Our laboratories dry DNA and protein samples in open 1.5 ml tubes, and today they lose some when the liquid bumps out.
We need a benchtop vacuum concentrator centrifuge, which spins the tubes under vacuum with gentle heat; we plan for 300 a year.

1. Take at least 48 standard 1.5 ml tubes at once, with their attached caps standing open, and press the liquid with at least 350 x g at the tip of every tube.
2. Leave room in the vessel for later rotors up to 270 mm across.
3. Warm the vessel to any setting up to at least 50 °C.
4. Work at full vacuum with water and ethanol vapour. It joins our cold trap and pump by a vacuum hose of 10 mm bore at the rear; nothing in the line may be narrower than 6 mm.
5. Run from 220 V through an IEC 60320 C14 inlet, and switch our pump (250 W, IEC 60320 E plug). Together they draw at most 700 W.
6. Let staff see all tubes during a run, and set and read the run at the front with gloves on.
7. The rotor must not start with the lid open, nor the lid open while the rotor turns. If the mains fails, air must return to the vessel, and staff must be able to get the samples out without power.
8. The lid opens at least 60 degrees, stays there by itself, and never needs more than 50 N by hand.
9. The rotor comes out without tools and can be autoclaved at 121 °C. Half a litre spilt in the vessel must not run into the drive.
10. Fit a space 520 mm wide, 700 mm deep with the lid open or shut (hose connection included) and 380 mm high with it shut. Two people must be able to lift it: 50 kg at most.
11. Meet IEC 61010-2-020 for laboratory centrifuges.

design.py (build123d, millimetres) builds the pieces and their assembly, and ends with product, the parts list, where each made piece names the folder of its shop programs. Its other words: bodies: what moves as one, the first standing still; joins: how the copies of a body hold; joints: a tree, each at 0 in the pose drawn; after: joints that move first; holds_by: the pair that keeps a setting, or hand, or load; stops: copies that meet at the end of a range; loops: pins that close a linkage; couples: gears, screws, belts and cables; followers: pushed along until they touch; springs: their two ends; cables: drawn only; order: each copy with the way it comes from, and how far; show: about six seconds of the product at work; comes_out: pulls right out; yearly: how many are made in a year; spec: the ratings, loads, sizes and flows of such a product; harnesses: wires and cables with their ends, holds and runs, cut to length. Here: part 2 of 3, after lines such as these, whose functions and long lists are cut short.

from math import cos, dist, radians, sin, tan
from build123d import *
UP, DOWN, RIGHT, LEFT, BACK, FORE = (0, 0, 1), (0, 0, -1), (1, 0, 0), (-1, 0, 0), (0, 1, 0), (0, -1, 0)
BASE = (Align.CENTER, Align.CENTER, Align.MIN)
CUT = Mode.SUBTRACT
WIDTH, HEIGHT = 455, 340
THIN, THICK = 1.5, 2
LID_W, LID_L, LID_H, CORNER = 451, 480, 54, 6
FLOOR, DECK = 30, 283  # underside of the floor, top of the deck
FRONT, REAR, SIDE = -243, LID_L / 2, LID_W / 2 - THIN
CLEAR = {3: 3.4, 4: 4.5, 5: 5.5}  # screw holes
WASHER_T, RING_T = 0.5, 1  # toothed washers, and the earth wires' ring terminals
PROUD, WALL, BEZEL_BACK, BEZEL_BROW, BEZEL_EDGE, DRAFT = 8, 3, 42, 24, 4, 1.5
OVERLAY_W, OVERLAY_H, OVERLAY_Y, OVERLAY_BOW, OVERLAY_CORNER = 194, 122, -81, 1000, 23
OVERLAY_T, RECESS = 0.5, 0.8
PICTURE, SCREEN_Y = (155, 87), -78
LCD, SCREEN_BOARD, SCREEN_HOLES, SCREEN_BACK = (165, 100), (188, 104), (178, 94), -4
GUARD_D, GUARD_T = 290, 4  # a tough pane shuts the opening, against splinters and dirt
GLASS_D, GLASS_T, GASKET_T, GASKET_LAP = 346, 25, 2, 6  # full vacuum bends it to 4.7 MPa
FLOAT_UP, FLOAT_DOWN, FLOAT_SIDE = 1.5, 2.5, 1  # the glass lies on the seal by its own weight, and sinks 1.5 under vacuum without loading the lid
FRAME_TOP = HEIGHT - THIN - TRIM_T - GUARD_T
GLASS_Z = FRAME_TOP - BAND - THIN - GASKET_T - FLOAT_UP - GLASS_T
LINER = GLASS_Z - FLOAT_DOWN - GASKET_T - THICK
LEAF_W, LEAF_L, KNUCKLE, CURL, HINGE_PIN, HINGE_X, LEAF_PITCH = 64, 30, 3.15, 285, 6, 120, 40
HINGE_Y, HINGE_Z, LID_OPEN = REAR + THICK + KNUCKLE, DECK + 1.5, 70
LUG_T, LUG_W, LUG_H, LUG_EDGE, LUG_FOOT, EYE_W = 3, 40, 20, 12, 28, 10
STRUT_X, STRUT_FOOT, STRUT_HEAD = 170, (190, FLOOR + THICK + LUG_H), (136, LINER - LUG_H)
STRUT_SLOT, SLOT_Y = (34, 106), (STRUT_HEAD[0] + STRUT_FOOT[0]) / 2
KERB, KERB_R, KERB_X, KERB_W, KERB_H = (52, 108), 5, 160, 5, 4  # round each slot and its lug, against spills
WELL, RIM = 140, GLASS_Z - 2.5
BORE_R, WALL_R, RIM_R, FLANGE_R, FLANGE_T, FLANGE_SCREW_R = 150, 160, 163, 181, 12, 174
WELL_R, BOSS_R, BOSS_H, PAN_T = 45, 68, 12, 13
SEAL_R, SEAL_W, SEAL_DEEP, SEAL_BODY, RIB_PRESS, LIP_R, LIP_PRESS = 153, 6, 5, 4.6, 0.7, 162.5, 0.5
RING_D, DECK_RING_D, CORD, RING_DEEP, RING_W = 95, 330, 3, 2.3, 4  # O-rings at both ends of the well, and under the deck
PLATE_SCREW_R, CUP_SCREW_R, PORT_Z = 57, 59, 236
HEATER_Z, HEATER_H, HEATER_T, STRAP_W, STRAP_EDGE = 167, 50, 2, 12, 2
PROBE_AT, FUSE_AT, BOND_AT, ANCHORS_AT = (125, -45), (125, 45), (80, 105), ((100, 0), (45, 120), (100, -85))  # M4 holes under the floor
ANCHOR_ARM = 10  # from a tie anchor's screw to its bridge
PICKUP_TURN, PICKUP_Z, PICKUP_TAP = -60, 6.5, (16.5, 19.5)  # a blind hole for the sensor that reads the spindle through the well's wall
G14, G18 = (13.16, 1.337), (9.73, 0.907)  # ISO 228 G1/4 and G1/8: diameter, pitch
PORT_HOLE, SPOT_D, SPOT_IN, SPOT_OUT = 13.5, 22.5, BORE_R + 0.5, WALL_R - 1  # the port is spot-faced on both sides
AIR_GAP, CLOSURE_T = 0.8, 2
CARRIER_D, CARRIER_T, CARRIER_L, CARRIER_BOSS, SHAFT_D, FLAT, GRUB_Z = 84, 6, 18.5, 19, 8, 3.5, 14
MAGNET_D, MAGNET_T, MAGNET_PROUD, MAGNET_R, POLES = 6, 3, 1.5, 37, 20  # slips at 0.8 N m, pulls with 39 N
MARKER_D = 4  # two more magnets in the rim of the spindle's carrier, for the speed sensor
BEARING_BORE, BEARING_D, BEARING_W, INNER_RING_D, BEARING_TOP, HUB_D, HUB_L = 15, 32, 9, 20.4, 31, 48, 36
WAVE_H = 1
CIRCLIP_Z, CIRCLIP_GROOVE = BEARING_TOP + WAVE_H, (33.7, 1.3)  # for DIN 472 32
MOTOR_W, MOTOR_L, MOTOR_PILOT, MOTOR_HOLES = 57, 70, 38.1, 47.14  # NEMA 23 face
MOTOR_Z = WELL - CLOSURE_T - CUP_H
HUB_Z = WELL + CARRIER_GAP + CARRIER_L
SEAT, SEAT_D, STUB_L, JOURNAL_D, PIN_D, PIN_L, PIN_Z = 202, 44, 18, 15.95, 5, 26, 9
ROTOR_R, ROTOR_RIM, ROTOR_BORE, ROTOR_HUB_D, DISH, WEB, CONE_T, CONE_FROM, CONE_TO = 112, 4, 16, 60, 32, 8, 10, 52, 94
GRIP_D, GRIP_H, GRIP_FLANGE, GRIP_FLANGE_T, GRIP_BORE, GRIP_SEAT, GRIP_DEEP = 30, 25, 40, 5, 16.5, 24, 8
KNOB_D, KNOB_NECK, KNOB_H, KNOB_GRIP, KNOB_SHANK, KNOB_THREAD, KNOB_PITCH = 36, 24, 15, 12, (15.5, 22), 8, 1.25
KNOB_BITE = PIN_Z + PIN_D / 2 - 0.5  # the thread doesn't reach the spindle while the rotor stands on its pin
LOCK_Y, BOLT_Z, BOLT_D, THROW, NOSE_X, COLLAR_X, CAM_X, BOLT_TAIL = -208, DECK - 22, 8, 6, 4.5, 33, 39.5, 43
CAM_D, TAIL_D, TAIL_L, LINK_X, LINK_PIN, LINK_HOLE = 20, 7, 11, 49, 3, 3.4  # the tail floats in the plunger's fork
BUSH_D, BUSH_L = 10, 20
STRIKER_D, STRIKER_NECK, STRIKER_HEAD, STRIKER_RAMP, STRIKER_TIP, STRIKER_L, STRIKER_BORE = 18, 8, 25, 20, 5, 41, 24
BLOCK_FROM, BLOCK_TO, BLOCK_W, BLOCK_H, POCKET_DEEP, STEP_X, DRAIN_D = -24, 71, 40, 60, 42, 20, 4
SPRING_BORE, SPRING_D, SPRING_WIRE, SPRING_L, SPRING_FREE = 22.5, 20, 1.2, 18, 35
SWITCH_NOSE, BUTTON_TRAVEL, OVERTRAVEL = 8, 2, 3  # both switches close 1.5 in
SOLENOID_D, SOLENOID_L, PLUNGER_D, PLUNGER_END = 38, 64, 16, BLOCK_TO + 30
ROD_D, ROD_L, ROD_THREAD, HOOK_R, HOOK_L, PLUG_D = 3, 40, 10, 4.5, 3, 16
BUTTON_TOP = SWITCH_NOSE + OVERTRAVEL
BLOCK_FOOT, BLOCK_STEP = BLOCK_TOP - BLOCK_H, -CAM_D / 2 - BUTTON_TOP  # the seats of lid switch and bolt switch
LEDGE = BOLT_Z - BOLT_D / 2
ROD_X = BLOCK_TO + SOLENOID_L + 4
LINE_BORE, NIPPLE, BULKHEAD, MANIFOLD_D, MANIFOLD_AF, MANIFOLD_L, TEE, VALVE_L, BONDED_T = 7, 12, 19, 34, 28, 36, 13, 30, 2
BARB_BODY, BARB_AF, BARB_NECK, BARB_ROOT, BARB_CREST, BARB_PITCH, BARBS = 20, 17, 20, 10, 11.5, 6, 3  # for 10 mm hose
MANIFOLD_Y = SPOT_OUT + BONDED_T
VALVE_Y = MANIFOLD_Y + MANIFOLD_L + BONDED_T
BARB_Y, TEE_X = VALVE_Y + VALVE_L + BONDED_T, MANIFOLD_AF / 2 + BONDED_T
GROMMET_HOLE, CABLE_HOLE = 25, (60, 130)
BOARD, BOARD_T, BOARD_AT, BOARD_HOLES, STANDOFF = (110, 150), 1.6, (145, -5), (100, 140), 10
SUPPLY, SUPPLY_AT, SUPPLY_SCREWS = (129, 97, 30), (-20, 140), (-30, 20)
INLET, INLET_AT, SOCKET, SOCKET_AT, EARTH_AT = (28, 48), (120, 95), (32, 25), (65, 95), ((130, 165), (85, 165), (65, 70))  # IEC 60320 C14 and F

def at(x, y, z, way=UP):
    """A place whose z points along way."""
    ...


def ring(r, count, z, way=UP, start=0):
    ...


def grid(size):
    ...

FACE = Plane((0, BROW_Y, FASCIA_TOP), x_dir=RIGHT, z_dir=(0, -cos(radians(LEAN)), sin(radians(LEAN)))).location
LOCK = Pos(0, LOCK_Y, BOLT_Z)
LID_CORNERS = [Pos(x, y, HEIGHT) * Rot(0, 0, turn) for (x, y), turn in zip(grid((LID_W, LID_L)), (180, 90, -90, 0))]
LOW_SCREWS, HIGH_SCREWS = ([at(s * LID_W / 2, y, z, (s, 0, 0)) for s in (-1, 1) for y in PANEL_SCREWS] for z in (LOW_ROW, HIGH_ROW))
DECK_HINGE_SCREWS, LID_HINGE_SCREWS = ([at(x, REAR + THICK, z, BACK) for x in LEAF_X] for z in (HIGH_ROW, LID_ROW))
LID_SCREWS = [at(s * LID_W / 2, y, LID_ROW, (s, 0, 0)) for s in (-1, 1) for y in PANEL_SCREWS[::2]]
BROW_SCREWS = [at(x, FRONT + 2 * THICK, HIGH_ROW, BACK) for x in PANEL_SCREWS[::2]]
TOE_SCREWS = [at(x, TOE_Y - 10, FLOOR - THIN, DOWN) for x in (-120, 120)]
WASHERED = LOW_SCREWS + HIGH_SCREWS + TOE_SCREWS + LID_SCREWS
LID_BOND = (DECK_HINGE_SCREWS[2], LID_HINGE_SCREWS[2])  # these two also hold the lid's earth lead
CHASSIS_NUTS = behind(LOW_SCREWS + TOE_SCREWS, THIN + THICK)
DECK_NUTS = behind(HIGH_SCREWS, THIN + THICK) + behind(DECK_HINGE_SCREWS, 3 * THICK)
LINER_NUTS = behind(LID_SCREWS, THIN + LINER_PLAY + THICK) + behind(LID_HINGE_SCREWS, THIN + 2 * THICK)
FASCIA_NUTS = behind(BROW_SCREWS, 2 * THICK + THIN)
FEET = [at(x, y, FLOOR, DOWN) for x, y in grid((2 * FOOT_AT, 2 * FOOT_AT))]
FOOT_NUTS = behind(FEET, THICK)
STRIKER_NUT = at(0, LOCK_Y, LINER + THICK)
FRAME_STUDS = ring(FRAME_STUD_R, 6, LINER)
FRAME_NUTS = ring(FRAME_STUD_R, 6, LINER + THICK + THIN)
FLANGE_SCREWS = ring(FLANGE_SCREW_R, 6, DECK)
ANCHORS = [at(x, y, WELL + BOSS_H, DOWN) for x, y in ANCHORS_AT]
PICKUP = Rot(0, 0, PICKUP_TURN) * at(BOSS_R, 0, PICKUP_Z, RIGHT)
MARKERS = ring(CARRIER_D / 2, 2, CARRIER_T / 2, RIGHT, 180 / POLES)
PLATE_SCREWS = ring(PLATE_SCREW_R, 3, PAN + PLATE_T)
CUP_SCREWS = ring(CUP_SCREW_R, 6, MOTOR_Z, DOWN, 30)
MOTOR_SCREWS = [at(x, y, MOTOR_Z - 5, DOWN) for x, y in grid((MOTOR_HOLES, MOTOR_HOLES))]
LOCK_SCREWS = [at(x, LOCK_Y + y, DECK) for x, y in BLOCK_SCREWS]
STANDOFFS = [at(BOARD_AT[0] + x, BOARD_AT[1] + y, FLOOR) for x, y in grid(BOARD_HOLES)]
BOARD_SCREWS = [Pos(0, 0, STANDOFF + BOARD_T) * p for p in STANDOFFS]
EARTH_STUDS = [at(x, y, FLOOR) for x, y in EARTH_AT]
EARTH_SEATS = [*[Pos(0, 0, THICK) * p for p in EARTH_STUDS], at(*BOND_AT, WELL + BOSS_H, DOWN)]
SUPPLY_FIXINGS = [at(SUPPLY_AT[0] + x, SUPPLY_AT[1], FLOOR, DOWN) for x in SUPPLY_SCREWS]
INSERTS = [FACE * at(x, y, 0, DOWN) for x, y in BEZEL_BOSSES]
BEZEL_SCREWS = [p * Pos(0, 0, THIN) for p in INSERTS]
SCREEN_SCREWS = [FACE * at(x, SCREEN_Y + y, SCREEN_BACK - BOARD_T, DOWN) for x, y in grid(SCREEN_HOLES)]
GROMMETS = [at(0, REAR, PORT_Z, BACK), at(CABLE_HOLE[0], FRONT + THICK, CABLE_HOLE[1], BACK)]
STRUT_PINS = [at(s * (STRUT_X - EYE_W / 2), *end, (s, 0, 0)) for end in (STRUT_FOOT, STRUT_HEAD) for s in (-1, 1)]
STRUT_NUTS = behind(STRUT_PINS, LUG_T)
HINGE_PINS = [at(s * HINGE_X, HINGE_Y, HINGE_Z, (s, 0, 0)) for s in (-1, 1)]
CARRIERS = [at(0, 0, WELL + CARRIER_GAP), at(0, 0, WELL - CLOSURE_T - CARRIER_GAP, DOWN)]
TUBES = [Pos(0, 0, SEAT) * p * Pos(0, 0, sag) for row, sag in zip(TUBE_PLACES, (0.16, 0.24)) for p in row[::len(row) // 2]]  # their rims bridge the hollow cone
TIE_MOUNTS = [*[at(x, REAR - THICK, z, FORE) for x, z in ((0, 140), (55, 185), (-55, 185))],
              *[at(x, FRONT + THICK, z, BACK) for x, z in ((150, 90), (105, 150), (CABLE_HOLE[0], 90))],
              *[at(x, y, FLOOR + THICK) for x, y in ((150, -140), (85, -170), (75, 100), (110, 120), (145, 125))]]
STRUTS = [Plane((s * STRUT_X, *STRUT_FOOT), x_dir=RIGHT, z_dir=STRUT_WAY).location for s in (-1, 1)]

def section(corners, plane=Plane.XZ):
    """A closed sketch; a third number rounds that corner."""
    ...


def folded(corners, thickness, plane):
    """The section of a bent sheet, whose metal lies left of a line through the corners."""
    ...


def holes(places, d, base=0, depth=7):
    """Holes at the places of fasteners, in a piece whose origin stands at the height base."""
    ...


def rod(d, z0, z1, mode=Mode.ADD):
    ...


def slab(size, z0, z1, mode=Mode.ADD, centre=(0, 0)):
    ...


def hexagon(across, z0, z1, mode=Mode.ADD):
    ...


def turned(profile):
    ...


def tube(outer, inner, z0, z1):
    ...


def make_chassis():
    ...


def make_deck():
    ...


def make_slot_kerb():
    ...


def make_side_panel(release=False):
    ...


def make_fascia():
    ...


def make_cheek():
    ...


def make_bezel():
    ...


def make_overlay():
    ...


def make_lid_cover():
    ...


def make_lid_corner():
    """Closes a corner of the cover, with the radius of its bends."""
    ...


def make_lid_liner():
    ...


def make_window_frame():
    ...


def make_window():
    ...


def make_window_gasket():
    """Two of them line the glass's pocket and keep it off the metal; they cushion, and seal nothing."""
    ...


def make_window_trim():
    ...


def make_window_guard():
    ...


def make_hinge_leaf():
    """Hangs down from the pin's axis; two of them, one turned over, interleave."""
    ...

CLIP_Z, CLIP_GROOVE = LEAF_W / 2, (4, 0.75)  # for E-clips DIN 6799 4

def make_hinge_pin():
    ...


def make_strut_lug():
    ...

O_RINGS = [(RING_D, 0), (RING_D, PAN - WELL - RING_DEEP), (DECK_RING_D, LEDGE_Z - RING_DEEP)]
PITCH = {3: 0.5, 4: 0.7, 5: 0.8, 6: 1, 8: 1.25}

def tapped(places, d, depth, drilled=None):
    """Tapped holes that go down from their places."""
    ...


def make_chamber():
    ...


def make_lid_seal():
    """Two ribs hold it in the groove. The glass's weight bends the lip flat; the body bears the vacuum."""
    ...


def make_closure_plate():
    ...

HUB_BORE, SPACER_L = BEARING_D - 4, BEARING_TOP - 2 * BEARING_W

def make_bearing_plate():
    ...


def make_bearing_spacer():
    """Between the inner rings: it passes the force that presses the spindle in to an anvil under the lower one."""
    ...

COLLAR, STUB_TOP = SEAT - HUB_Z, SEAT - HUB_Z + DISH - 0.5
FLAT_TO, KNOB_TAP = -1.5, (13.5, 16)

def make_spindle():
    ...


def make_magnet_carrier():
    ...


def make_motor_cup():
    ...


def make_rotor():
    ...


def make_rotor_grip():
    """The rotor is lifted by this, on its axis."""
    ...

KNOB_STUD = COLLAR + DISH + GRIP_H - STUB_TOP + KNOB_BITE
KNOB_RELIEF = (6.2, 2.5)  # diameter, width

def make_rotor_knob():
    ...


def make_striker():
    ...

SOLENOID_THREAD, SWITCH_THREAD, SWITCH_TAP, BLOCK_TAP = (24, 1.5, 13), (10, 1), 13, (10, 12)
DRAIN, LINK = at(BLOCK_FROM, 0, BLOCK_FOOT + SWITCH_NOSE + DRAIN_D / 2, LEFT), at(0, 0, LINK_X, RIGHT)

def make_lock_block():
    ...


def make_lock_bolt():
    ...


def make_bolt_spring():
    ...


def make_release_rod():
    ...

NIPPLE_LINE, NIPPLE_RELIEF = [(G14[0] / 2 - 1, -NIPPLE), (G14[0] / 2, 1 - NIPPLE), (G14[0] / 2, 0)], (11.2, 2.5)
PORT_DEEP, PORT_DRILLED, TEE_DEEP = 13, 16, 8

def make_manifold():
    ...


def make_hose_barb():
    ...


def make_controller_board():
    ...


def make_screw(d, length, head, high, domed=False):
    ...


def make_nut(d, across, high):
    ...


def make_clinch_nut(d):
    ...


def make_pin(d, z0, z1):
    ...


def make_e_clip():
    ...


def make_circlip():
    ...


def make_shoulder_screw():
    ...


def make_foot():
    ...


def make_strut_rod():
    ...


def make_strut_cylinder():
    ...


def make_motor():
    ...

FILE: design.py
def make_motor_shaft():
    with BuildPart() as part:
        rod(SHAFT_D - 0.01, -30, 21)
        slab((2, SHAFT_D), 5, 21, CUT, (FLAT + 1, 0))
    return part.part


def make_solenoid():
    with BuildPart() as part:
        rod(SOLENOID_THREAD[0], BOLT_TAIL + SPRING_L, BLOCK_TO)
        rod(SOLENOID_D, BLOCK_TO, BLOCK_TO + SOLENOID_L - 6)
        hexagon(27, BLOCK_TO, BLOCK_TO + SOLENOID_L)  # a box spanner screws it in from the open side, with the leads inside it
        rod(PLUNGER_D + 0.1, 0, PLUNGER_END + THROW, CUT)
        rod(6.1, 0, ROD_X, CUT)
    return part.part


def make_solenoid_plunger():
    with BuildPart() as part:
        rod(PLUNGER_D, BOLT_TAIL + 1, PLUNGER_END)
        rod(6, PLUNGER_END, ROD_X + 7)
        slab((TAIL_D + 1, PLUNGER_D), BOLT_TAIL, BOLT_TAIL + TAIL_L + 1, CUT)
        holes([LINK], LINK_PIN, depth=PLUNGER_D)
        rod(ROD_D, ROD_X - 1, ROD_X + 7, CUT)
    return part.part


def make_lid_switch():
    with BuildPart() as part:
        rod(SWITCH_THREAD[0], 0, SWITCH_NOSE)
        hexagon(14, -24, 0)
        rod(5.1, 0, SWITCH_NOSE, CUT)
        rod(7.1, -5 - OVERTRAVEL, BUTTON_TRAVEL - 3, CUT)
        rod(5.1, -3, 0, CUT)
    return part.part


def make_switch_button():
    with BuildPart() as part:
        rod(5, -5, BUTTON_TOP)
        fillet(part.edges().sort_by(Axis.Z)[-1], 2.3)
        rod(7, -5, -3)
    return part.part


def make_vacuum_valve():
    with BuildPart() as part:
        rod(G14[0], -NIPPLE, 0)
        slab((26, 26), 0, VALVE_L)
        slab((28, 44), 4, VALVE_L - 4, centre=(0, 35))
        rod(LINE_BORE, -NIPPLE, VALVE_L, CUT)
        rod(G14[0], VALVE_L - PORT_DEEP, VALVE_L, CUT)
    return part.part


def make_cartridge(d, length):
    """Vent valve or pressure sensor, on a G1/8 nose."""
    with BuildPart() as part:
        rod(G18[0], -TEE_DEEP, 0)
        hexagon(17, 0, 12)
        rod(d, 12, length)
    return part.part


def make_probe(across, length):
    """Thermistor or thermal fuse, on an M4 stud."""
    with BuildPart() as part:
        rod(4, -5, 0)
        hexagon(across, 0, 4)
        rod(across - 2, 4, length)
    return part.part


def make_speed_sensor():
    with BuildPart() as part:
        rod(4.5, 0.5 - PICKUP_TAP[1], 0)
        rod(6, 2 - PICKUP_TAP[0], 6)
        hexagon(7, 6, 12)
    return part.part


def make_heater():
    with BuildPart() as part:
        add(tube(2 * (WALL_R + HEATER_T), 2 * WALL_R + 0.1, 0, HEATER_H))
        slab((6, 24), HEATER_H / 2 - 9, HEATER_H / 2 + 9, centre=(WALL_R + 4, 0))  # its leads and cut-out
    return part.part


def make_heater_strap():
    r = WALL_R + HEATER_T - 0.2  # drawn tight into the heater's backing
    with BuildPart() as part:
        add(tube(2 * r + 1.4, 2 * r, 0, STRAP_W))
        slab((10, 22), 0, STRAP_W, centre=(-r - 5, 0))
    return part.part


def make_screen():
    with BuildPart() as part:
        slab(LCD, SCREEN_BACK, PROUD - RECESS)
        slab(SCREEN_BOARD, SCREEN_BACK - BOARD_T, SCREEN_BACK)
        slab((150, 70), SCREEN_BACK - 9, SCREEN_BACK)
        holes([Pos(x, y, SCREEN_BACK) for x, y in grid(SCREEN_HOLES)], 3.2)
    return part.part


def make_power_supply():
    with BuildPart() as part:
        slab(SUPPLY[:2], 0, SUPPLY[2])
        slab((12, SUPPLY[1]), 18, SUPPLY[2], CUT, (SUPPLY[0] / 2 - 6, 0))
        tapped([at(x, 0, 0, DOWN) for x in SUPPLY_SCREWS], 3, 5)
    return part.part


def snap_in(size, deep):
    """A housing that snaps into the rear wall."""
    slab(size, -deep, 0)
    slab((size[0] + 4, size[1] + 4), 0, 2.5)
    for s in (-1, 1):
        x = s * size[0] / 2
        extrude(section([(x, -THICK), (x + 0.7 * s, -THICK), (x, -THICK - 5)]), 5, both=True)


# The inlet's switch, from the rocker's pivot: for each pole a stem carries a sprung plunger over the crest of a contact blade
ROCKER_Y, ROCKER_SWING, POLE_Y = -15, 20, (-3, 3)
STEM_W, STEM_L, STEM_SEAT, CELL_W, CELL_DEEP, TERMINAL_T = 4, 12, 2, 4.6, 16, 0.8
CLICK_D, CLICK_L, CLICK_BORE = 2.5, 6, 2.6
CLICK_WIRE, CLICK_COILS, CLICK_FITTED, CLICK_FREE = 0.3, 8, 6, 8
BLADE_L, BLADE_W, BLADE_T, BLADE_SLOPE = 8, 3, 0.5, 15
CREST_R = TERMINAL_T / 2 + BLADE_T
CREST = ((STEM_SEAT + CLICK_FITTED + CLICK_L - CLICK_D / 2) * cos(radians(ROCKER_SWING / 2 + BLADE_SLOPE)) + CLICK_D / 2) / cos(radians(BLADE_SLOPE))
FULCRUM = CREST + CREST_R / cos(radians(BLADE_SLOPE))
ROCKER = at(INLET_AT[0], REAR, INLET_AT[1] - ROCKER_Y, BACK)
STEMS = [Pos(0, y) * Rot(0, 180 + ROCKER_SWING / 2, 0) for y in POLE_Y]
CLICK_SEATS, CLICKS = ([ROCKER * stem * Pos(0, 0, z) for stem in STEMS] for z in (STEM_SEAT, STEM_SEAT + CLICK_FITTED))


def make_mains_inlet():
    with BuildPart() as part:
        snap_in(INLET, 28)
        slab((24.5, 16.5), -15, 2.5, CUT, (0, 13))
        for x, y, tip in ((-7, 15, -3), (7, 15, -3), (0, 11, 0)):
            slab((2, 4), -15, tip, centre=(x, y))
        slab((24, 8), 2.5, 3.5, centre=(0, -2))  # fuse drawer
        slab((18, 11), -5, 2.5, CUT, (0, ROCKER_Y))
        top = STEM_W / 2 / cos(radians(ROCKER_SWING / 2))
        foot = top + CELL_DEEP * tan(radians(ROCKER_SWING / 2))
        for y in POLE_Y:  # a cell for each pole: its walls stop the stem, and its middle terminal bears the blade
            extrude(section([(-top, 0), (-foot, -CELL_DEEP), (foot, -CELL_DEEP), (top, 0)], Plane.XZ.offset(-ROCKER_Y - y)), CELL_W / 2, both=True, mode=CUT)
            with Locations(at(0, ROCKER_Y + y, -FULCRUM, BACK)):
                Cylinder(TERMINAL_T / 2, BLADE_W)
            slab((TERMINAL_T, BLADE_W), -CELL_DEEP, -FULCRUM, centre=(0, ROCKER_Y + y))
        with Locations(at(0, ROCKER_Y, 0, BACK)):
            Cylinder(1, 11)
    return part.part


def make_rocker():
    with BuildPart() as part:
        extrude(section([(-7.5, -2), (7.5, -2), (7.5, 3), (0, 4), (-7.5, 6)]), 5.4, both=True)
        with Locations(*STEMS):
            slab((STEM_W, STEM_W), 0, STEM_L)
            rod(CLICK_BORE, STEM_SEAT, STEM_L, CUT)
        holes([at(0, 0, 0, BACK)], 2.1)
    return part.part


def make_rocker_plunger():
    with BuildPart() as part:
        rod(CLICK_D, 0, CLICK_L - CLICK_D / 2)
        with Locations((0, 0, CLICK_L - CLICK_D / 2)):
            Sphere(CLICK_D / 2, arc_size1=0, align=BASE)
    return part.part


def make_contact_blade():
    tip = -CREST - BLADE_L / 2 * tan(radians(BLADE_SLOPE))
    with BuildPart() as part:
        extrude(folded([(BLADE_L / 2, tip), (0, -CREST, CREST_R), (-BLADE_L / 2, tip)], BLADE_T, Plane.XZ), BLADE_W / 2, both=True)
    return part.part


def make_pump_socket():
    with BuildPart() as part:
        snap_in(SOCKET, 24)
        slab((28, 21), -14, 2.5, CUT)
        slab((23, 15), -14, 2.5)
        for x, y in ((-7, 2), (7, 2), (0, -2)):
            slab((2.4, 5), -14, 2.5, CUT, (x, y))
    return part.part


def make_grommet():
    r, bore = GROMMET_HOLE / 2, BARB_BODY / 2
    return turned([(bore, 2), (r + 2.5, 2), (r + 2.5, 0), (r, 0), (r, -THICK), (r + 1.5, -THICK), (r + 1.5, -THICK - 2), (bore, -THICK - 2)])


def make_release_plug():
    r = PLUG_D / 2
    with BuildPart() as part:
        revolve(section([(0, 1.5), (r + 2, 1.5), (r + 2, 0), (r - 0.05, 0), (r - 0.05, -THIN), (r + 0.35, -THIN), (r - 0.4, -5), (r - 1, -5), (r - 1, 0), (0, 0)]), Axis.Z)
        for slit in ((3, 2 * PLUG_D), (2 * PLUG_D, 3)):
            slab(slit, -5, 0, CUT)
        slab((7, 2.5), -9, 0)
        holes([at(0, 0, -5.5, BACK)], 3, depth=2)
    return part.part


def make_tie_mount():
    with BuildPart() as part:
        slab((19, 19), 0, 1.5)
        slab((9, 9), 1.5, 5)
        slab((9, 5), 1.5, 3.5, CUT)
        slab((5, 9), 1.5, 3.5, CUT)
    return part.part


def make_tie_anchor():
    with BuildPart() as part:
        slab((ANCHOR_ARM + 9, 9), 0, 1.5, centre=(-ANCHOR_ARM / 2, 0))
        slab((9, 9), 1.5, 5, centre=(-ANCHOR_ARM, 0))
        slab((9, 5), 1.5, 3.5, CUT, (-ANCHOR_ARM, 0))
        rod(CLEAR[4], 0, 1.5, CUT)
    return part.part


def make_sample_tube():
    """A 1.5 ml tube with its cap open; it hangs by its rim."""
    with BuildPart() as part:
        revolve(section([(0, -37.8), (1.8, -37.8), (5.4, -19.8), (5.4, 0), (6.5, 0), (6.5, 1.2), (4.5, 1.2), (4.5, -19.8), (1.1, -36.8), (0, -36.8)]), Axis.Z)
        slab((8, 4), 0.6, 1.2, centre=(9.5, 0))
        with Locations((19, 0)):
            rod(13, 0.2, 1.2)
            rod(9, 1.2, 4.5)
    return part.part


if __name__ == "__main__":
    m4_button, m4_short = (make_screw(4, length, 7.6, 2.2, True) for length in (10, 8))
    washer, m3_pan, m4_cap = tube(8, 4.3, 0, WASHER_T), make_screw(3, 6, 5.6, 2.4, True), make_screw(4, 10, 7, 4)
    m5_button, plate_screw, cup_screw = make_screw(5, 12, 9.5, 2.75, True), make_screw(5, 16, 8.5, 5), make_screw(5, 40, 8.5, 5)
    tapping_screw, shoulder_screw, grub = make_screw(2.9, 9.5, 5.5, 2.4, True), make_shoulder_screw(), make_pin(4, -6, 0)
    m4_clinch, m6_clinch, m4_nut, m4_lock_nut, lock_nut = make_clinch_nut(4), make_clinch_nut(6), make_nut(4, 7, 3.2), make_nut(4, 7, 5), make_nut(6, 10, 7)
    stud, standoff, insert, clip = make_pin(4, 0, 12), tube(4.2, 3, 0, STANDOFF), tube(4, 3, -4, 0), make_e_clip()
    inner_ring, outer_ring = tube(INNER_RING_D, BEARING_BORE, 0, BEARING_W), tube(BEARING_D, INNER_RING_D + 0.1, 0, BEARING_W)
    cheek, leaf, lug, hinge_pin, gasket = make_cheek(), make_hinge_leaf(), make_strut_lug(), make_hinge_pin(), make_window_gasket()
    lid_corner, carrier, magnet, sample = make_lid_corner(), make_magnet_carrier(), make_pin(MAGNET_D, 0, MAGNET_T), make_sample_tube()
    foot, grommet, mount, strut_rod, strut_cylinder = make_foot(), make_grommet(), make_tie_mount(), make_strut_rod(), make_strut_cylinder()
    kerb, strap, anchor, marker, m4_pan = make_slot_kerb(), make_heater_strap(), make_tie_anchor(), make_pin(MARKER_D, 0, MAGNET_T), make_screw(4, 6, 8, 3.1, True)
    switch, button, line_seal, tee_seal = make_lid_switch(), make_switch_button(), tube(20.6, G14[0], -BONDED_T, 0), tube(15.9, G18[0], -BONDED_T, 0)
    well_ring, deck_ring = (Torus((d + CORD) / 2, CORD / 2) for d in (RING_D, DECK_RING_D))
    bolt_line, under_block, under_cam = LOCK * at(0, 0, 0, RIGHT), LOCK * Pos(0, 0, BLOCK_FOOT), LOCK * Pos(CAM_X, 0, BLOCK_STEP)
    inlet = at(INLET_AT[0], REAR, INLET_AT[1], BACK)
    rocker_spring, rocker_plunger, blade = tube(CLICK_D, CLICK_D - 2 * CLICK_WIRE, 0, CLICK_FITTED), make_rocker_plunger(), make_contact_blade()
    assembly = Compound(children=[
        Pos(0, 0, FLOOR) * make_chassis(),  # Chassis-1
        Pos(0, 0, DECK) * make_deck(),  # Deck-1
        *[Pos(s * KERB_X, SLOT_Y, DECK) * kerb for s in (-1, 1)],  # Slot kerb
        Pos(-LID_W / 2, 0, FLOOR) * make_side_panel(),  # Left panel-1
        Pos(SIDE, 0, FLOOR) * make_side_panel(release=True),  # Right panel-1
        Pos(0, 0, FLOOR) * make_fascia(),  # Fascia-1
        *[Pos(s * (WIDTH - THIN) / 2, 0, FLOOR) * cheek for s in (-1, 1)],  # Cheek
        FACE * make_bezel(),  # Bezel-1
        FACE * Pos(0, OVERLAY_Y, PROUD - RECESS) * make_overlay(),  # Overlay-1
        FACE * Pos(0, SCREEN_Y) * make_screen(),  # Touchscreen-1
        Pos(0, 0, HEIGHT) * make_lid_cover(),  # Lid cover-1
        *[place * lid_corner for place in LID_CORNERS],  # Lid corner
        Pos(0, 0, LINER) * make_lid_liner(),  # Lid liner-1
        at(0, 0, FRAME_TOP, DOWN) * make_window_frame(),  # Window frame-1
        Pos(0, 0, GLASS_Z) * make_window(),  # Window-1
        *[place * gasket for place in (at(0, 0, GLASS_Z - FLOAT_DOWN), at(0, 0, GLASS_Z + GLASS_T + FLOAT_UP, DOWN))],  # Window gasket
        Pos(0, 0, FRAME_TOP) * make_window_guard(),  # Window guard-1
        Pos(0, 0, FRAME_TOP + GUARD_T) * make_window_trim(),  # Window trim-1
        *[Pos(s * HINGE_X, HINGE_Y, HINGE_Z) * Rot(0, turn, 0) * leaf for turn in (0, 180) for s in (-1, 1)],  # Hinge leaf
        *[place * hinge_pin for place in HINGE_PINS],  # Hinge pin
        *[place * Rot(turn, 0, 180) * Pos(0, 0, CLIP_Z + 0.02) * clip for place in HINGE_PINS for turn in (0, 180)],  # Hinge clip
        *[Plane((s * (STRUT_X - EYE_W / 2), y, z), x_dir=(s, 0, 0), z_dir=way).location * lug for y, z, way in ((STRUT_FOOT[0], FLOOR + THICK, UP), (STRUT_HEAD[0], LINER, DOWN)) for s in (-1, 1)],  # Strut lug
        *[place * strut_rod for place in STRUTS],  # Gas spring rod
        *[place * strut_cylinder for place in STRUTS],  # Gas spring cylinder
        *[place * shoulder_screw for place in STRUT_PINS],  # Strut pin
        *[place * lock_nut for place in STRUT_NUTS],  # Strut nut
        Pos(0, 0, WELL) * make_chamber(),  # Chamber-1
        Pos(0, 0, RIM - SEAL_DEEP) * make_lid_seal(),  # Lid seal-1
        *[Pos(0, 0, WELL + z + RING_DEEP / 2) * well_ring for d, z in O_RINGS[:2]],  # Well O-ring
        Pos(0, 0, DECK - THICK - RING_DEEP / 2) * deck_ring,  # Deck O-ring-1
        Pos(0, 0, WELL - CLOSURE_T) * make_closure_plate(),  # Closure plate-1
        Pos(0, 0, HUB_Z) * make_bearing_plate(),  # Bearing plate-1
        Pos(0, 0, HUB_Z + BEARING_W) * make_bearing_spacer(),  # Bearing spacer-1
        *[Pos(0, 0, HUB_Z + z) * outer_ring for z in (0, BEARING_TOP - BEARING_W)],  # Bearing outer ring
        *[Pos(0, 0, HUB_Z + z) * inner_ring for z in (0, BEARING_TOP - BEARING_W)],  # Bearing inner ring
        Pos(0, 0, HUB_Z + BEARING_TOP) * tube(BEARING_D - 0.4, HUB_BORE - 1, 0, WAVE_H),  # Wave washer-1
        Pos(0, 0, HUB_Z + CIRCLIP_Z) * make_circlip(),  # Circlip-1
        Pos(0, 0, HUB_Z) * make_spindle(),  # Spindle-1
        at(-PIN_L / 2, 0, SEAT + PIN_Z, RIGHT) * make_pin(PIN_D, 0, PIN_L),  # Drive pin-1
        *[place * carrier for place in CARRIERS],  # Magnet carrier
        *[place * pole * magnet for place in CARRIERS for pole in ring(MAGNET_R, POLES, -MAGNET_PROUD)],  # Magnet
        *[CARRIERS[0] * place * Pos(0, 0, MAGNET_PROUD - MAGNET_T) * marker for place in MARKERS],  # Marker magnet
        Pos(0, 0, WELL) * PICKUP * make_speed_sensor(),  # Speed sensor-1
        *[place * at(FLAT + 6, 0, GRUB_Z, RIGHT) * grub for place in CARRIERS],  # Set screw
        Pos(0, 0, MOTOR_Z) * make_motor_cup(),  # Motor cup-1
        Pos(0, 0, MOTOR_Z) * make_motor(),  # Motor-1
        Pos(0, 0, MOTOR_Z) * make_motor_shaft(),  # Motor shaft-1
        Pos(0, 0, SEAT) * make_rotor(),  # Rotor-1
        Pos(0, 0, SEAT + DISH) * make_rotor_grip(),  # Rotor grip-1
        Pos(0, 0, SEAT + DISH + GRIP_H) * make_rotor_knob(),  # Rotor knob-1
        *[place * sample for place in TUBES],  # Sample tube
        Pos(0, 0, HEATER_Z) * make_heater(),  # Heater-1
        *[Pos(0, 0, HEATER_Z + z) * strap for z in (STRAP_EDGE, HEATER_H - STRAP_EDGE - STRAP_W)],  # Heater strap
        at(*PROBE_AT, WELL + BOSS_H, DOWN) * make_probe(8, 12),  # Thermistor-1
        at(*FUSE_AT, WELL + BOSS_H, DOWN) * make_probe(17, 14),  # Thermal fuse-1
        EARTH_SEATS[-1] * Pos(0, 0, WASHER_T + RING_T) * m4_pan,  # Chamber earth screw-1
        *[place * anchor for place in ANCHORS],  # Tie anchor
        *[place * Pos(0, 0, 1.5) * m4_pan for place in ANCHORS],  # Anchor screw
        at(0, MANIFOLD_Y, PORT_Z, BACK) * make_manifold(),  # Manifold-1
        at(0, SPOT_IN, PORT_Z, FORE) * make_nut(G14[0], 19, 6),  # Port nut-1
        *[at(0, y, PORT_Z, BACK) * line_seal for y in (MANIFOLD_Y, VALVE_Y, BARB_Y)],  # Line seal
        *[at(s * TEE_X, MANIFOLD_Y + TEE, PORT_Z, (s, 0, 0)) * tee_seal for s in (-1, 1)],  # Tee seal
        at(0, VALVE_Y, PORT_Z, BACK) * make_vacuum_valve(),  # Vacuum valve-1
        at(TEE_X, MANIFOLD_Y + TEE, PORT_Z, RIGHT) * make_cartridge(24, 55),  # Vent valve-1
        at(-TEE_X, MANIFOLD_Y + TEE, PORT_Z, LEFT) * make_cartridge(22, 50),  # Pressure sensor-1
        at(0, BARB_Y, PORT_Z, BACK) * make_hose_barb(),  # Hose barb-1
        Pos(0, LOCK_Y, LEDGE) * make_striker(),  # Striker-1
        at(0, LOCK_Y, LINER, DOWN) * make_nut(STRIKER_NECK, 13, 4),  # Striker lock nut-1
        LOCK * make_lock_block(),  # Lock block-1
        bolt_line * make_lock_bolt(),  # Lock bolt-1
        bolt_line * Pos(0, 0, COLLAR_X - 0.5) * tube(BUSH_D, BOLT_D, -BUSH_L, 0),  # Bolt bush-1
        bolt_line * LINK * make_pin(LINK_PIN, -7, 7),  # Link pin-1
        bolt_line * Pos(0, 0, BOLT_TAIL) * make_bolt_spring(),  # Bolt spring-1
        bolt_line * make_solenoid(),  # Solenoid-1
        bolt_line * make_solenoid_plunger(),  # Solenoid plunger-1
        LOCK * Pos(ROD_X, 0, 0) * make_release_rod(),  # Release rod-1
        at(LID_W / 2, LOCK_Y, BOLT_Z, RIGHT) * make_release_plug(),  # Release plug-1
        under_block * switch,  # Lid switch-1
        under_block * button,  # Switch button-1
        under_cam * switch,  # Bolt switch-1
        under_cam * button,  # Bolt switch button-1
        Pos(*BOARD_AT, FLOOR + STANDOFF) * make_controller_board(),  # Controller board-1
        Pos(*SUPPLY_AT, FLOOR + THICK) * make_power_supply(),  # Power supply-1
        inlet * make_mains_inlet(),  # Mains inlet-1
        ROCKER * make_rocker(),  # Mains rocker-1
        *[place * rocker_spring for place in CLICK_SEATS],  # Rocker spring
        *[place * rocker_plunger for place in CLICKS],  # Rocker plunger
        *[ROCKER * Pos(0, y) * blade for y in POLE_Y],  # Contact blade
        at(SOCKET_AT[0], REAR, SOCKET_AT[1], BACK) * make_pump_socket(),  # Pump socket-1
        *[place * stud for place in EARTH_STUDS],  # Earth stud
        *[place * washer for place in EARTH_SEATS],  # Earth washer
        *[place * Pos(0, 0, WASHER_T + RING_T) * m4_nut for place in EARTH_SEATS[:-1]],  # Earth nut
        *[place * grommet for place in GROMMETS],  # Grommet
        *[place * mount for place in TIE_MOUNTS],  # Tie mount
        *[place * foot for place in FEET],  # Foot
        *[place * m6_clinch for place in FOOT_NUTS],  # Foot nut
        STRIKER_NUT * make_clinch_nut(STRIKER_NECK),  # Striker nut-1
        *[place * m4_clinch for place in CHASSIS_NUTS],  # Chassis nut
        *[place * m4_clinch for place in DECK_NUTS],  # Deck nut

        *[place * m4_clinch for place in LINER_NUTS],  # Liner nut
        *[place * m4_clinch for place in FASCIA_NUTS],  # Fascia nut
        *[place * washer for place in WASHERED],  # Panel washer
        *[place * Pos(0, 0, WASHER_T) * m4_short for place in LOW_SCREWS + HIGH_SCREWS],  # Panel screw
        *[place * Pos(0, 0, RING_T * (place in LID_BOND)) * m4_button for place in DECK_HINGE_SCREWS],  # Hinge screw
        *[place * Pos(0, 0, RING_T * (place in LID_BOND) + WASHER_T * (place in WASHERED)) * m4_button for place in LID_SCREWS + LID_HINGE_SCREWS],  # Lid screw
        *[place * m4_button for place in BROW_SCREWS],  # Brow screw
        *[place * Pos(0, 0, WASHER_T) * m4_short for place in TOE_SCREWS],  # Toe screw
        *[place * m4_button for place in LOCK_SCREWS],  # Lock screw
        *[place * stud for place in FRAME_STUDS],  # Frame stud
        *[place * m4_lock_nut for place in FRAME_NUTS],  # Frame nut
        *[place * m5_button for place in FLANGE_SCREWS],  # Flange screw
        *[place * plate_screw for place in PLATE_SCREWS],  # Plate screw
        *[place * cup_screw for place in CUP_SCREWS],  # Cup screw
        *[place * m4_cap for place in MOTOR_SCREWS],  # Motor screw
        *[place * standoff for place in STANDOFFS],  # Standoff
        *[place * m3_pan for place in BOARD_SCREWS],  # Board screw
        *[place * m3_pan for place in SUPPLY_FIXINGS],  # Supply screw
        *[place * insert for place in INSERTS],  # Bezel insert
        *[place * m3_pan for place in BEZEL_SCREWS],  # Bezel screw
        *[place * tapping_screw for place in SCREEN_SCREWS],  # Screen screw
    ])


def made(folder, material, finish, **more):
    return {"folder": folder, "material": material, "finish": finish, **more}


def bought(name, finish, grams, *threads, **more):
    return {"bought": name, "finish": finish, "grams": grams, **({"threads": list(threads)} if threads else {}), **more}


def thread(male, size, start, end):
    """A thread between two heights on the z axis, or between two points."""
    d, pitch = size[:2] if isinstance(size, tuple) else (size, PITCH[size])
    start, end = (list(p) if isinstance(p, tuple) else [0, 0, p] for p in (start, end))
    return {"male": male, "d": d, "pitch": pitch, "from": start, "to": end}


def copies(name, first, last):
    return [f"{name}-{i}" for i in range(first, last + 1)]


def every(name, places):
    return copies(name, 1, len(places))


def put(names, way=None, travel=60, **more):
    return {"put": [names] if isinstance(names, str) else names, **({"from": list(way), "travel": travel} if way else {}), **more}


def axis_of(place):
    return [round(v, 4) + 0 for v in place.z_axis.direction]


def fit(name, places, travel=15, first=1):
    """Steps that put these copies in along their own axes, one step for each direction."""
    ways = {}
    for i, place in enumerate(places, first):
        ways.setdefault(tuple(axis_of(place)), []).append(f"{name}-{i}")
    return [put(names, way, travel) for way, names in ways.items()]


def joined(names, other, how):
    return [[name, other, how] for name in names]


def point(place):
    return [round(v, 1) for v in place.position]


def plug(ref, **more):
    return {"board": "Controller board-1", "ref": ref, **more}


def end(on, by, place, out, **more):
    return {"on": on, "by": by, "at": list(place), "out": list(out), **more}


def tie(i, along):
    return {"tie": f"Tie mount-{i}", "at": point(TIE_MOUNTS[i - 1] * Pos(0, 0, 8)), "along": list(along)}


def anchored(i, along):
    return {"tie": f"Tie anchor-{i}", "at": point(ANCHORS[i - 1] * Pos(-ANCHOR_ARM, 0, 8)), "along": list(along)}


def earth(i, out):
    return end(f"Earth stud-{i}", "ring M4", (*EARTH_AT[i - 1], FLOOR + THICK + WASHER_T), out, row=list(UP))


def terminal(*screws):
    """Screws of the power supply's strip, 9.5 apart: +V, -V, a spare, L, N, earth."""
    places = [[SUPPLY_AT[0] + SUPPLY[0] / 2 - 6, SUPPLY_AT[1] + 9.5 * (i - 3.5), FLOOR + THICK + 18] for i in screws]
    return end("Power supply-1", "fork", places[0], RIGHT, row=list(UP), pins={str(i): p for i, p in enumerate(places, 1)})


def mains(live, far, amps):
    return [[live, "board.1", f"{far}.1", "0.75 mm2 brown", amps], ["N", "board.2", f"{far}.2", "0.75 mm2 blue", amps]]


def harness(name, after, ends, runs, wires, holds={}):
    return {"name": name, "after": after, "ends": ends, "holds": holds, "runs": runs, "wires": wires}


# Wiring: each harness to the controller has a plug of its own there
PE, BELOW = "0.75 mm2 green-yellow", WELL + BOSS_H
HARNESSES = [
    harness("Mains", "Board screw-1",
            {"board": plug("J1", keyed="white housing"), "inlet": end("Mains inlet-1", "spade 4.8", (INLET_AT[0], REAR - 28, INLET_AT[1] - ROCKER_Y), FORE, row=list(RIGHT), pitch=14)},
            [{"via": ["board", 95, "t", 120, "inlet"], "cover": "sleeve"}], mains("L", "inlet", 5), {"t": tie(10, BACK)}),
    harness("Mains earth", "Board screw-1", {"inlet": end("Mains inlet-1", "spade 4.8", (INLET_AT[0], REAR - 28, INLET_AT[1] - 15), FORE), "stud": earth(1, BACK)},
            [["inlet", 65, "stud"]], [["PE", "inlet.1", "stud.1", PE]]),
    harness("Supply feed", "Board screw-1", {"board": plug("J2", keyed="black housing"), "supply": terminal(4, 5)},
            [["board", 150, [115, 100, 80], "supply"]], mains("L", "supply", 0.6)),
    harness("Pump feed", "Board screw-1",
            {"board": plug("J4", keyed="blue housing"), "socket": end("Pump socket-1", "spade 4.8", (SOCKET_AT[0], REAR - 24, SOCKET_AT[1] + 4), FORE, row=list(RIGHT), pitch=14)},
            [{"via": ["board", 105, "t", 148, [110, 160, 80], "socket"], "cover": "sleeve"}], mains("L_PUMP", "socket", 1.5), {"t": tie(11, BACK)}),
    harness("Unit earths", "Board screw-1",
            {"socket": end("Pump socket-1", "spade 4.8", (SOCKET_AT[0], REAR - 24, SOCKET_AT[1] - 7), FORE), "stud": earth(2, BACK), "supply": terminal(6)},
            [["socket", 80, "stud"], ["stud", 60, "supply"]], [["PE", "socket.1", "stud.1", PE], ["PE", "stud.1", "supply.1", PE]]),
    harness("24 V", "Board screw-1", {"board": plug("J5"), "supply": terminal(2, 1)},
            [{"via": ["board", 115, "t", 45, "supply"], "cover": "twisted"}],
            [["GND", "board.1", "supply.1", "AWG18 black", 4.2], ["VIN", "board.2", "supply.2", "AWG18 red", 4.2]], {"t": tie(9, BACK)}),
    harness("Screen", "Board screw-1",
            {"board": plug("J10"), "screen": end("Touchscreen-1", "JST PH 4", point(FACE * Pos(CABLE_HOLE[0], SCREEN_Y - 35, SCREEN_BACK - 5.5)), axis_of(FACE * Rot(90, 0, 0)), row=list(RIGHT))},
            [{"via": ["board", 125, "t1", 100, "t2", 185, [CABLE_HOLE[0], FRONT, CABLE_HOLE[1]], "screen"], "cover": "sleeve"}],
            [[net, f"board.{i}", f"screen.{i}", f"AWG26 {colour}", 0.2] for i, (net, colour) in enumerate((("+24V", "red"), ("GND", "black"), ("RX", "white"), ("TX", "green")), 1)],
            {"t1": tie(8, FORE), "t2": tie(6, UP)}),
    harness("Chamber earth", "Earth washer-4", {"chamber": end("Chamber earth screw-1", "ring M4", (*BOND_AT, BELOW - WASHER_T), FORE, row=list(DOWN)), "stud": {**earth(3, LEFT), "after": "@top"}},
            [["chamber", 150, "stud"]], [["PE", "chamber.1", "stud.1", PE]]),
    harness("Heater", "@top",
            {"board": plug("J3", keyed="red housing"), "fuse": end("Thermal fuse-1", "lead", (*FUSE_AT, BELOW - 14), DOWN, row=list(RIGHT), pitch=8),
             "heater": end("Heater-1", "lead", (WALL_R + 7, 0, HEATER_Z + HEATER_H / 2), RIGHT, row=list(BACK), pitch=8)},
            [["board", 35, "y", 65, "fuse"], ["y", 140, "heater"]],
            [["L_HEAT", "board.1", "fuse.1", "0.75 mm2 silicone brown", 1.4], ["L_FUSED", "fuse.2", "heater.1", "0.75 mm2 silicone brown", 1.4],
             ["N", "board.2", "heater.2", "0.75 mm2 silicone blue", 1.4]], {"y": {"at": [150, 45, 95], "along": list(UP)}}),
    harness("Thermistor", "@top", {"board": plug("J8"), "probe": end("Thermistor-1", "lead", (*PROBE_AT, BELOW - 12), DOWN, row=list(BACK), pitch=1.5)},
            [{"via": ["board", 135, "probe"], "cover": "twisted"}], [["GND", "board.1", "probe.1", "AWG26 PTFE black", 0.01], ["NTC", "board.2", "probe.2", "AWG26 PTFE white", 0.01]]),
    harness("Speed sensor", "@top",
            {"board": plug("J12"), "sensor": end("Speed sensor-1", "lead", point(Pos(0, 0, WELL) * PICKUP * Pos(0, 0, 12)), axis_of(PICKUP), row=list(UP), pitch=1.5)},
            [{"via": ["board", 140, "t", 85, "sensor"], "cover": "twisted"}],
            [[net, f"board.{i}", f"sensor.{i}", f"AWG26 PTFE {colour}", 0.01] for i, (net, colour) in enumerate((("+24V", "brown"), ("GND", "blue"), ("ROTOR", "black")), 1)],
            {"t": anchored(3, FORE)}),
    harness("Motor", "@top", {"board": plug("J6"), "motor": end("Motor-1", "lead", (MOTOR_W / 2 - 0.5, 0, MOTOR_Z - MOTOR_L + 15), RIGHT, row=list(BACK), pitch=2)},
            [{"via": ["board", 100, "motor"], "cover": "sleeve"}],
            [[net, f"board.{i}", f"motor.{i}", wire, amps] for i, (net, wire, amps) in enumerate(
                (("BRAKE", "AWG22 white", 0.01), ("TACHO", "AWG22 yellow", 0.01), ("SPEED", "AWG22 blue", 0.01), ("GND", "AWG20 black", 2.5), ("MOTOR_24V", "AWG20 red", 2.5)), 1)]),
    harness("Vacuum line", "@top",
            {"board": plug("J7"), "vent": end("Vent valve-1", "lead", (TEE_X + 55, MANIFOLD_Y + TEE, PORT_Z), RIGHT, row=list(BACK), pitch=2),
             "valve": end("Vacuum valve-1", "lead", (0, VALVE_Y + VALVE_L / 2, PORT_Z - 57), DOWN, row=list(RIGHT), pitch=2),
             "sensor": end("Pressure sensor-1", "lead", (-TEE_X - 50, MANIFOLD_Y + TEE, PORT_Z), LEFT, row=list(BACK), pitch=2)},
            [{"via": ["board", 130, "t1", 140, "t2", 145, [5, 200, 108], "t3"], "cover": "grey braid"}, ["t3", 55, "valve"], ["t3", 80, "t4", 115, "vent"], ["t3", 80, "t5", 115, "sensor"]],
            [[net, f"board.{i}", far, f"AWG24 {colour}", amps] for i, (net, far, colour, amps) in enumerate(
                (("VENT", "vent.1", "grey", 0.2), ("+24V", "vent.2", "red", 0.2), ("VAC", "valve.1", "orange", 0.35), ("+24V", "valve.2", "red", 0.35),
                 ("+24V", "sensor.1", "red", 0.05), ("GND", "sensor.2", "black", 0.05), ("PRESSURE", "sensor.3", "white", 0.01)), 1)],
            {"t1": anchored(1, BACK), "t2": anchored(2, BACK), "t3": tie(1, UP), "t4": tie(2, RIGHT), "t5": tie(3, LEFT)}),
    harness("Lock", "@bolt unit",
            {"board": plug("J9"), "solenoid": end("Solenoid-1", "lead", (BLOCK_TO + SOLENOID_L, LOCK_Y, BOLT_Z - 10), RIGHT, row=list(BACK), pitch=2),
             "lid": end("Lid switch-1", "lead", (0, LOCK_Y, BOLT_Z + BLOCK_FOOT - 24), DOWN, row=list(RIGHT), pitch=2),
             "bolt": end("Bolt switch-1", "lead", (CAM_X, LOCK_Y, BOLT_Z + BLOCK_STEP - 24), DOWN, row=list(RIGHT), pitch=2)},
            [{"via": ["board", 90, "t1", 120, "t2", 85, "t3"], "cover": "grey braid"}, ["t3", 130, "solenoid"], ["t3", 135, "lid"], ["t3", 110, "bolt"]],
            [[net, f"board.{i}", far, f"AWG24 {colour}", amps] for i, (net, far, colour, amps) in enumerate(
                (("LOCK", "solenoid.1", "violet", 1.4), ("LOCK_24V", "solenoid.2", "orange", 1.4), ("+24V", "lid.1", "red", 0.02), ("SHUT", "lid.2", "white", 0.02),
                 ("SHUT", "bolt.1", "white", 0.02), ("LOCKED", "bolt.2", "grey", 0.02)), 1)],
            {"t1": tie(7, FORE), "t2": tie(4, UP), "t3": tie(5, UP)}),
    harness("Lid earth", "Hinge clip-1",
            {side: end(screw, "ring M4", point(place), LEFT, row=list(BACK)) for side, screw, place in zip(("deck", "lid"), ("Hinge screw-3", "Lid screw-7"), LID_BOND)},
            [["deck", 90, "lid"]], [["PE", "deck.1", "lid.1", "0.75 mm2 flex green-yellow"]]),
]

WHITE, STEEL, ALLOY, STAINLESS = "#eceded paint", "steel DC01", "aluminium 6061-T6", "stainless steel 316"
OUT, IN = axis_of(FACE), axis_of(INSERTS[0])
MOTOR = "brushless motor 57 mm with built-in driver, 24 V 60 W 3000 rpm, 45 N axial load"
SOLENOID = "tubular pull solenoid 38 x 64 with forked plunger, hexagon end and axial leads, 24 V 34 W at half duty, 44 N at 6 mm stroke"
GAS_SPRING = "gas spring strut 100 N with end damping, rod 6, tube 15, 330 mm between eyes"
LID_SWITCH = "sealed plunger switch M10x1, 2 N, 24 V 1 A"
INLET_UNIT = f"mains inlet IEC C14 250 V 10 A with two-pole rocker switch 4 N (springs 0.94 N/mm, free length {CLICK_FREE}, {CLICK_COILS} active coils) and 5 x 20 fuses T5A"
CLICK_PAIRS = [[f"Rocker plunger-{i}", f"Contact blade-{i}"] for i in (1, 2)]
OPEN = {"bolt": THROW, "lid": LID_OPEN}
KNOB_TURNS, ROTOR_LIFT, TUBE_DRAW = 360 * KNOB_BITE / KNOB_PITCH, 110, 85
KNOB_HAND = {"grip": "Rotor knob-1", "at": [KNOB_D / 2, 0, SEAT + DISH + GRIP_H + KNOB_H - KNOB_GRIP / 2], "hold": "Rotor-1", "source": "worked",
             "by": [["Rotor knob-1", "Rotor grip-1"], ["Rotor knob-1", "Spindle-1"]]}

product = {
    "name": "Benchtop vacuum concentrator centrifuge",
    "yearly": 300,
    "pieces": {
        "Chassis": made("chassis", STEEL, WHITE),
        "Deck": made("deck", STEEL, WHITE),
        "Slot kerb": made("slot_kerb", "rubber EPDM", "black rubber"),
        "Left panel": made("left_panel", STEEL, WHITE),
        "Right panel": made("right_panel", STEEL, WHITE),
        "Fascia": made("fascia", STEEL, WHITE),
        "Cheek": made("cheek", STEEL, WHITE),
        "Bezel": made("bezel", "ABS", "#17181a plastic"),
        "Overlay": made("overlay", "PC", "#08080a plastic"),
        "Lid cover": made("lid_cover", STEEL, WHITE),
        "Lid corner": made("lid_corner", "mild steel S235", WHITE),
        "Lid liner": made("lid_liner", STEEL, WHITE),
        "Window frame": made("window_frame", "aluminium 5052-H32", "aluminium"),
        "Window": made("window", "borosilicate glass 3.3", "clear"),
        "Window gasket": made("window_gasket", "silicone", "grey rubber"),
        "Window guard": made("window_guard", "PC", "clear"),
        "Window trim": made("window_trim", "rubber EPDM", "black rubber"),
        "Hinge leaf": made("hinge_leaf", STEEL, "zinc steel"),
        "Hinge pin": made("hinge_pin", "stainless steel 303", "stainless steel"),
        "Strut lug": made("strut_lug", STEEL, WHITE),
        "Chamber": made("chamber", "aluminium A356", "#9aa3a9 paint"),  # grey PTFE inside, bare outside
        "Lid seal": made("lid_seal", "silicone", "grey rubber"),
        "Closure plate": made("closure_plate", STAINLESS, "stainless steel"),
        "Bearing plate": made("bearing_plate", ALLOY, "aluminium"),
        "Bearing spacer": made("bearing_spacer", STAINLESS, "stainless steel"),
        "Spindle": made("spindle", STAINLESS, "stainless steel", threads=[thread(False, KNOB_THREAD, STUB_TOP, STUB_TOP - KNOB_TAP[0])]),
        "Magnet carrier": made("magnet_carrier", "stainless steel 430", "stainless steel"),
        "Motor cup": made("motor_cup", ALLOY, "aluminium"),
        "Rotor": made("rotor", ALLOY, "aluminium"),
        "Rotor grip": made("rotor_grip", ALLOY, "aluminium"),
        "Rotor knob": made("rotor_knob", ALLOY, "aluminium", threads=[thread(True, KNOB_THREAD, -KNOB_SHANK[1] - KNOB_RELIEF[1], -KNOB_STUD)]),
        "Manifold": made("manifold", STAINLESS, "stainless steel", threads=[thread(True, G14, -NIPPLE_RELIEF[1], -BULKHEAD)]),
        "Hose barb": made("hose_barb", STAINLESS, "stainless steel", threads=[thread(True, G14, -NIPPLE_RELIEF[1], -NIPPLE)]),
        "Striker": made("striker", "stainless steel 303", "stainless steel"),
        "Lock block": made("lock_block", ALLOY, "aluminium"),
        "Lock bolt": made("lock_bolt", "stainless steel 303", "stainless steel"),  # dry, 30 N draws it under the gas springs' load
        "Bolt spring": made("bolt_spring", "stainless steel 304", "stainless steel"),
        "Release rod": made("release_rod", "stainless steel 304", "stainless steel", threads=[thread(True, ROD_D, (0, 0, 0), (ROD_THREAD, 0, 0))]),
        "Controller board": made("controller_board", "FR4", "green"),
        "Touchscreen": bought("7 inch touchscreen LCD display with serial port, 24 V 4 W", "#5c5e6c plastic", 300),
        "Motor": bought(MOTOR, "black paint", 850),
        "Motor shaft": bought(MOTOR, "steel", 20),
        "Gas spring rod": bought(GAS_SPRING, "chrome", 50),
        "Gas spring cylinder": bought(GAS_SPRING, "black paint", 90),
        "Solenoid": bought(SOLENOID, "zinc steel", 430, thread(True, SOLENOID_THREAD, BLOCK_TO, BOLT_TAIL + SPRING_L)),
        "Solenoid plunger": bought(SOLENOID, "steel", 95, thread(False, ROD_D, ROD_X + 7, ROD_X - 1)),
        **{name: bought(LID_SWITCH, "black plastic", 15, thread(True, SWITCH_THREAD, 0, SWITCH_NOSE)) for name in ("Lid switch", "Bolt switch")},
        **{name: bought(LID_SWITCH, "stainless steel", 2) for name in ("Switch button", "Bolt switch button")},
        "Bolt bush": bought("PTFE-lined wrapped bush 8 x 10 x 20", "bronze", 4),
        "Link pin": bought("spring pin ISO 8752 3 x 14", "stainless steel", 0.5),
        "Speed sensor": bought("Hall latch sensor M6, 3 mT, open collector, 24 V 0.2 W", "stainless steel", 6, thread(True, 6, 6, 2 - PICKUP_TAP[0])),
        "Vacuum valve": bought("solenoid vacuum valve G1/4, normally closed, stainless, 7 mm bore, 24 V 8 W", "stainless steel", 280,
                               thread(True, G14, 0, -NIPPLE), thread(False, G14, VALVE_L, VALVE_L - PORT_DEEP)),
        "Vent valve": bought("solenoid vent valve G1/8 with filter, normally open, stainless, 24 V 4 W", "stainless steel", 110, thread(True, G18, 0, -TEE_DEEP)),
        "Pressure sensor": bought("Pirani pressure sensor G1/8, 0.01 to 1000 mbar, 24 V 1 W, 0-10 V", "stainless steel", 80, thread(True, G18, 0, -TEE_DEEP)),
        "Port nut": bought("pipe lock nut G1/4", "stainless steel", 8, thread(False, G14, 0, 6)),
        "Line seal": bought("self-centring bonded washer G1/4, stainless with FKM lip", "stainless steel", 2),
        "Tee seal": bought("self-centring bonded washer G1/8, stainless with FKM lip", "stainless steel", 1),
        "Heater": bought("silicone band heater 320 x 50 with foam backing and 130 C cut-out, 220 V 300 W", "#b5482a rubber", 150, material="silicone"),
        "Heater strap": bought("worm-drive hose clip 310-330 x 12", "stainless steel", 80),
        "Thermistor": bought("NTC thermistor 10 k on M4 stud", "brass", 4, thread(True, 4, 0, -5)),
        "Thermal fuse": bought("one-shot thermal fuse 98 C 250 V 10 A on M4 stud", "black plastic", 8, thread(True, 4, 0, -5)),
        "Power supply": bought("enclosed power supply 220 V to 24 V 100 W, covered terminals", "aluminium", 340,
                               *[thread(False, 3, (x, 0, 0), (x, 0, 5)) for x in SUPPLY_SCREWS]),
        "Mains inlet": bought(INLET_UNIT, "black plastic", 35),
        "Mains rocker": bought(INLET_UNIT, "red plastic", 1),
        "Rocker spring": bought(INLET_UNIT, "steel", 0.04, material="spring steel"),
        "Rocker plunger": bought(INLET_UNIT, "white plastic", 0.03, material="PA6 V0"),
        "Contact blade": bought(INLET_UNIT, "brass", 0.1, material="brass C260"),  # silver-plated, and greased under the plunger
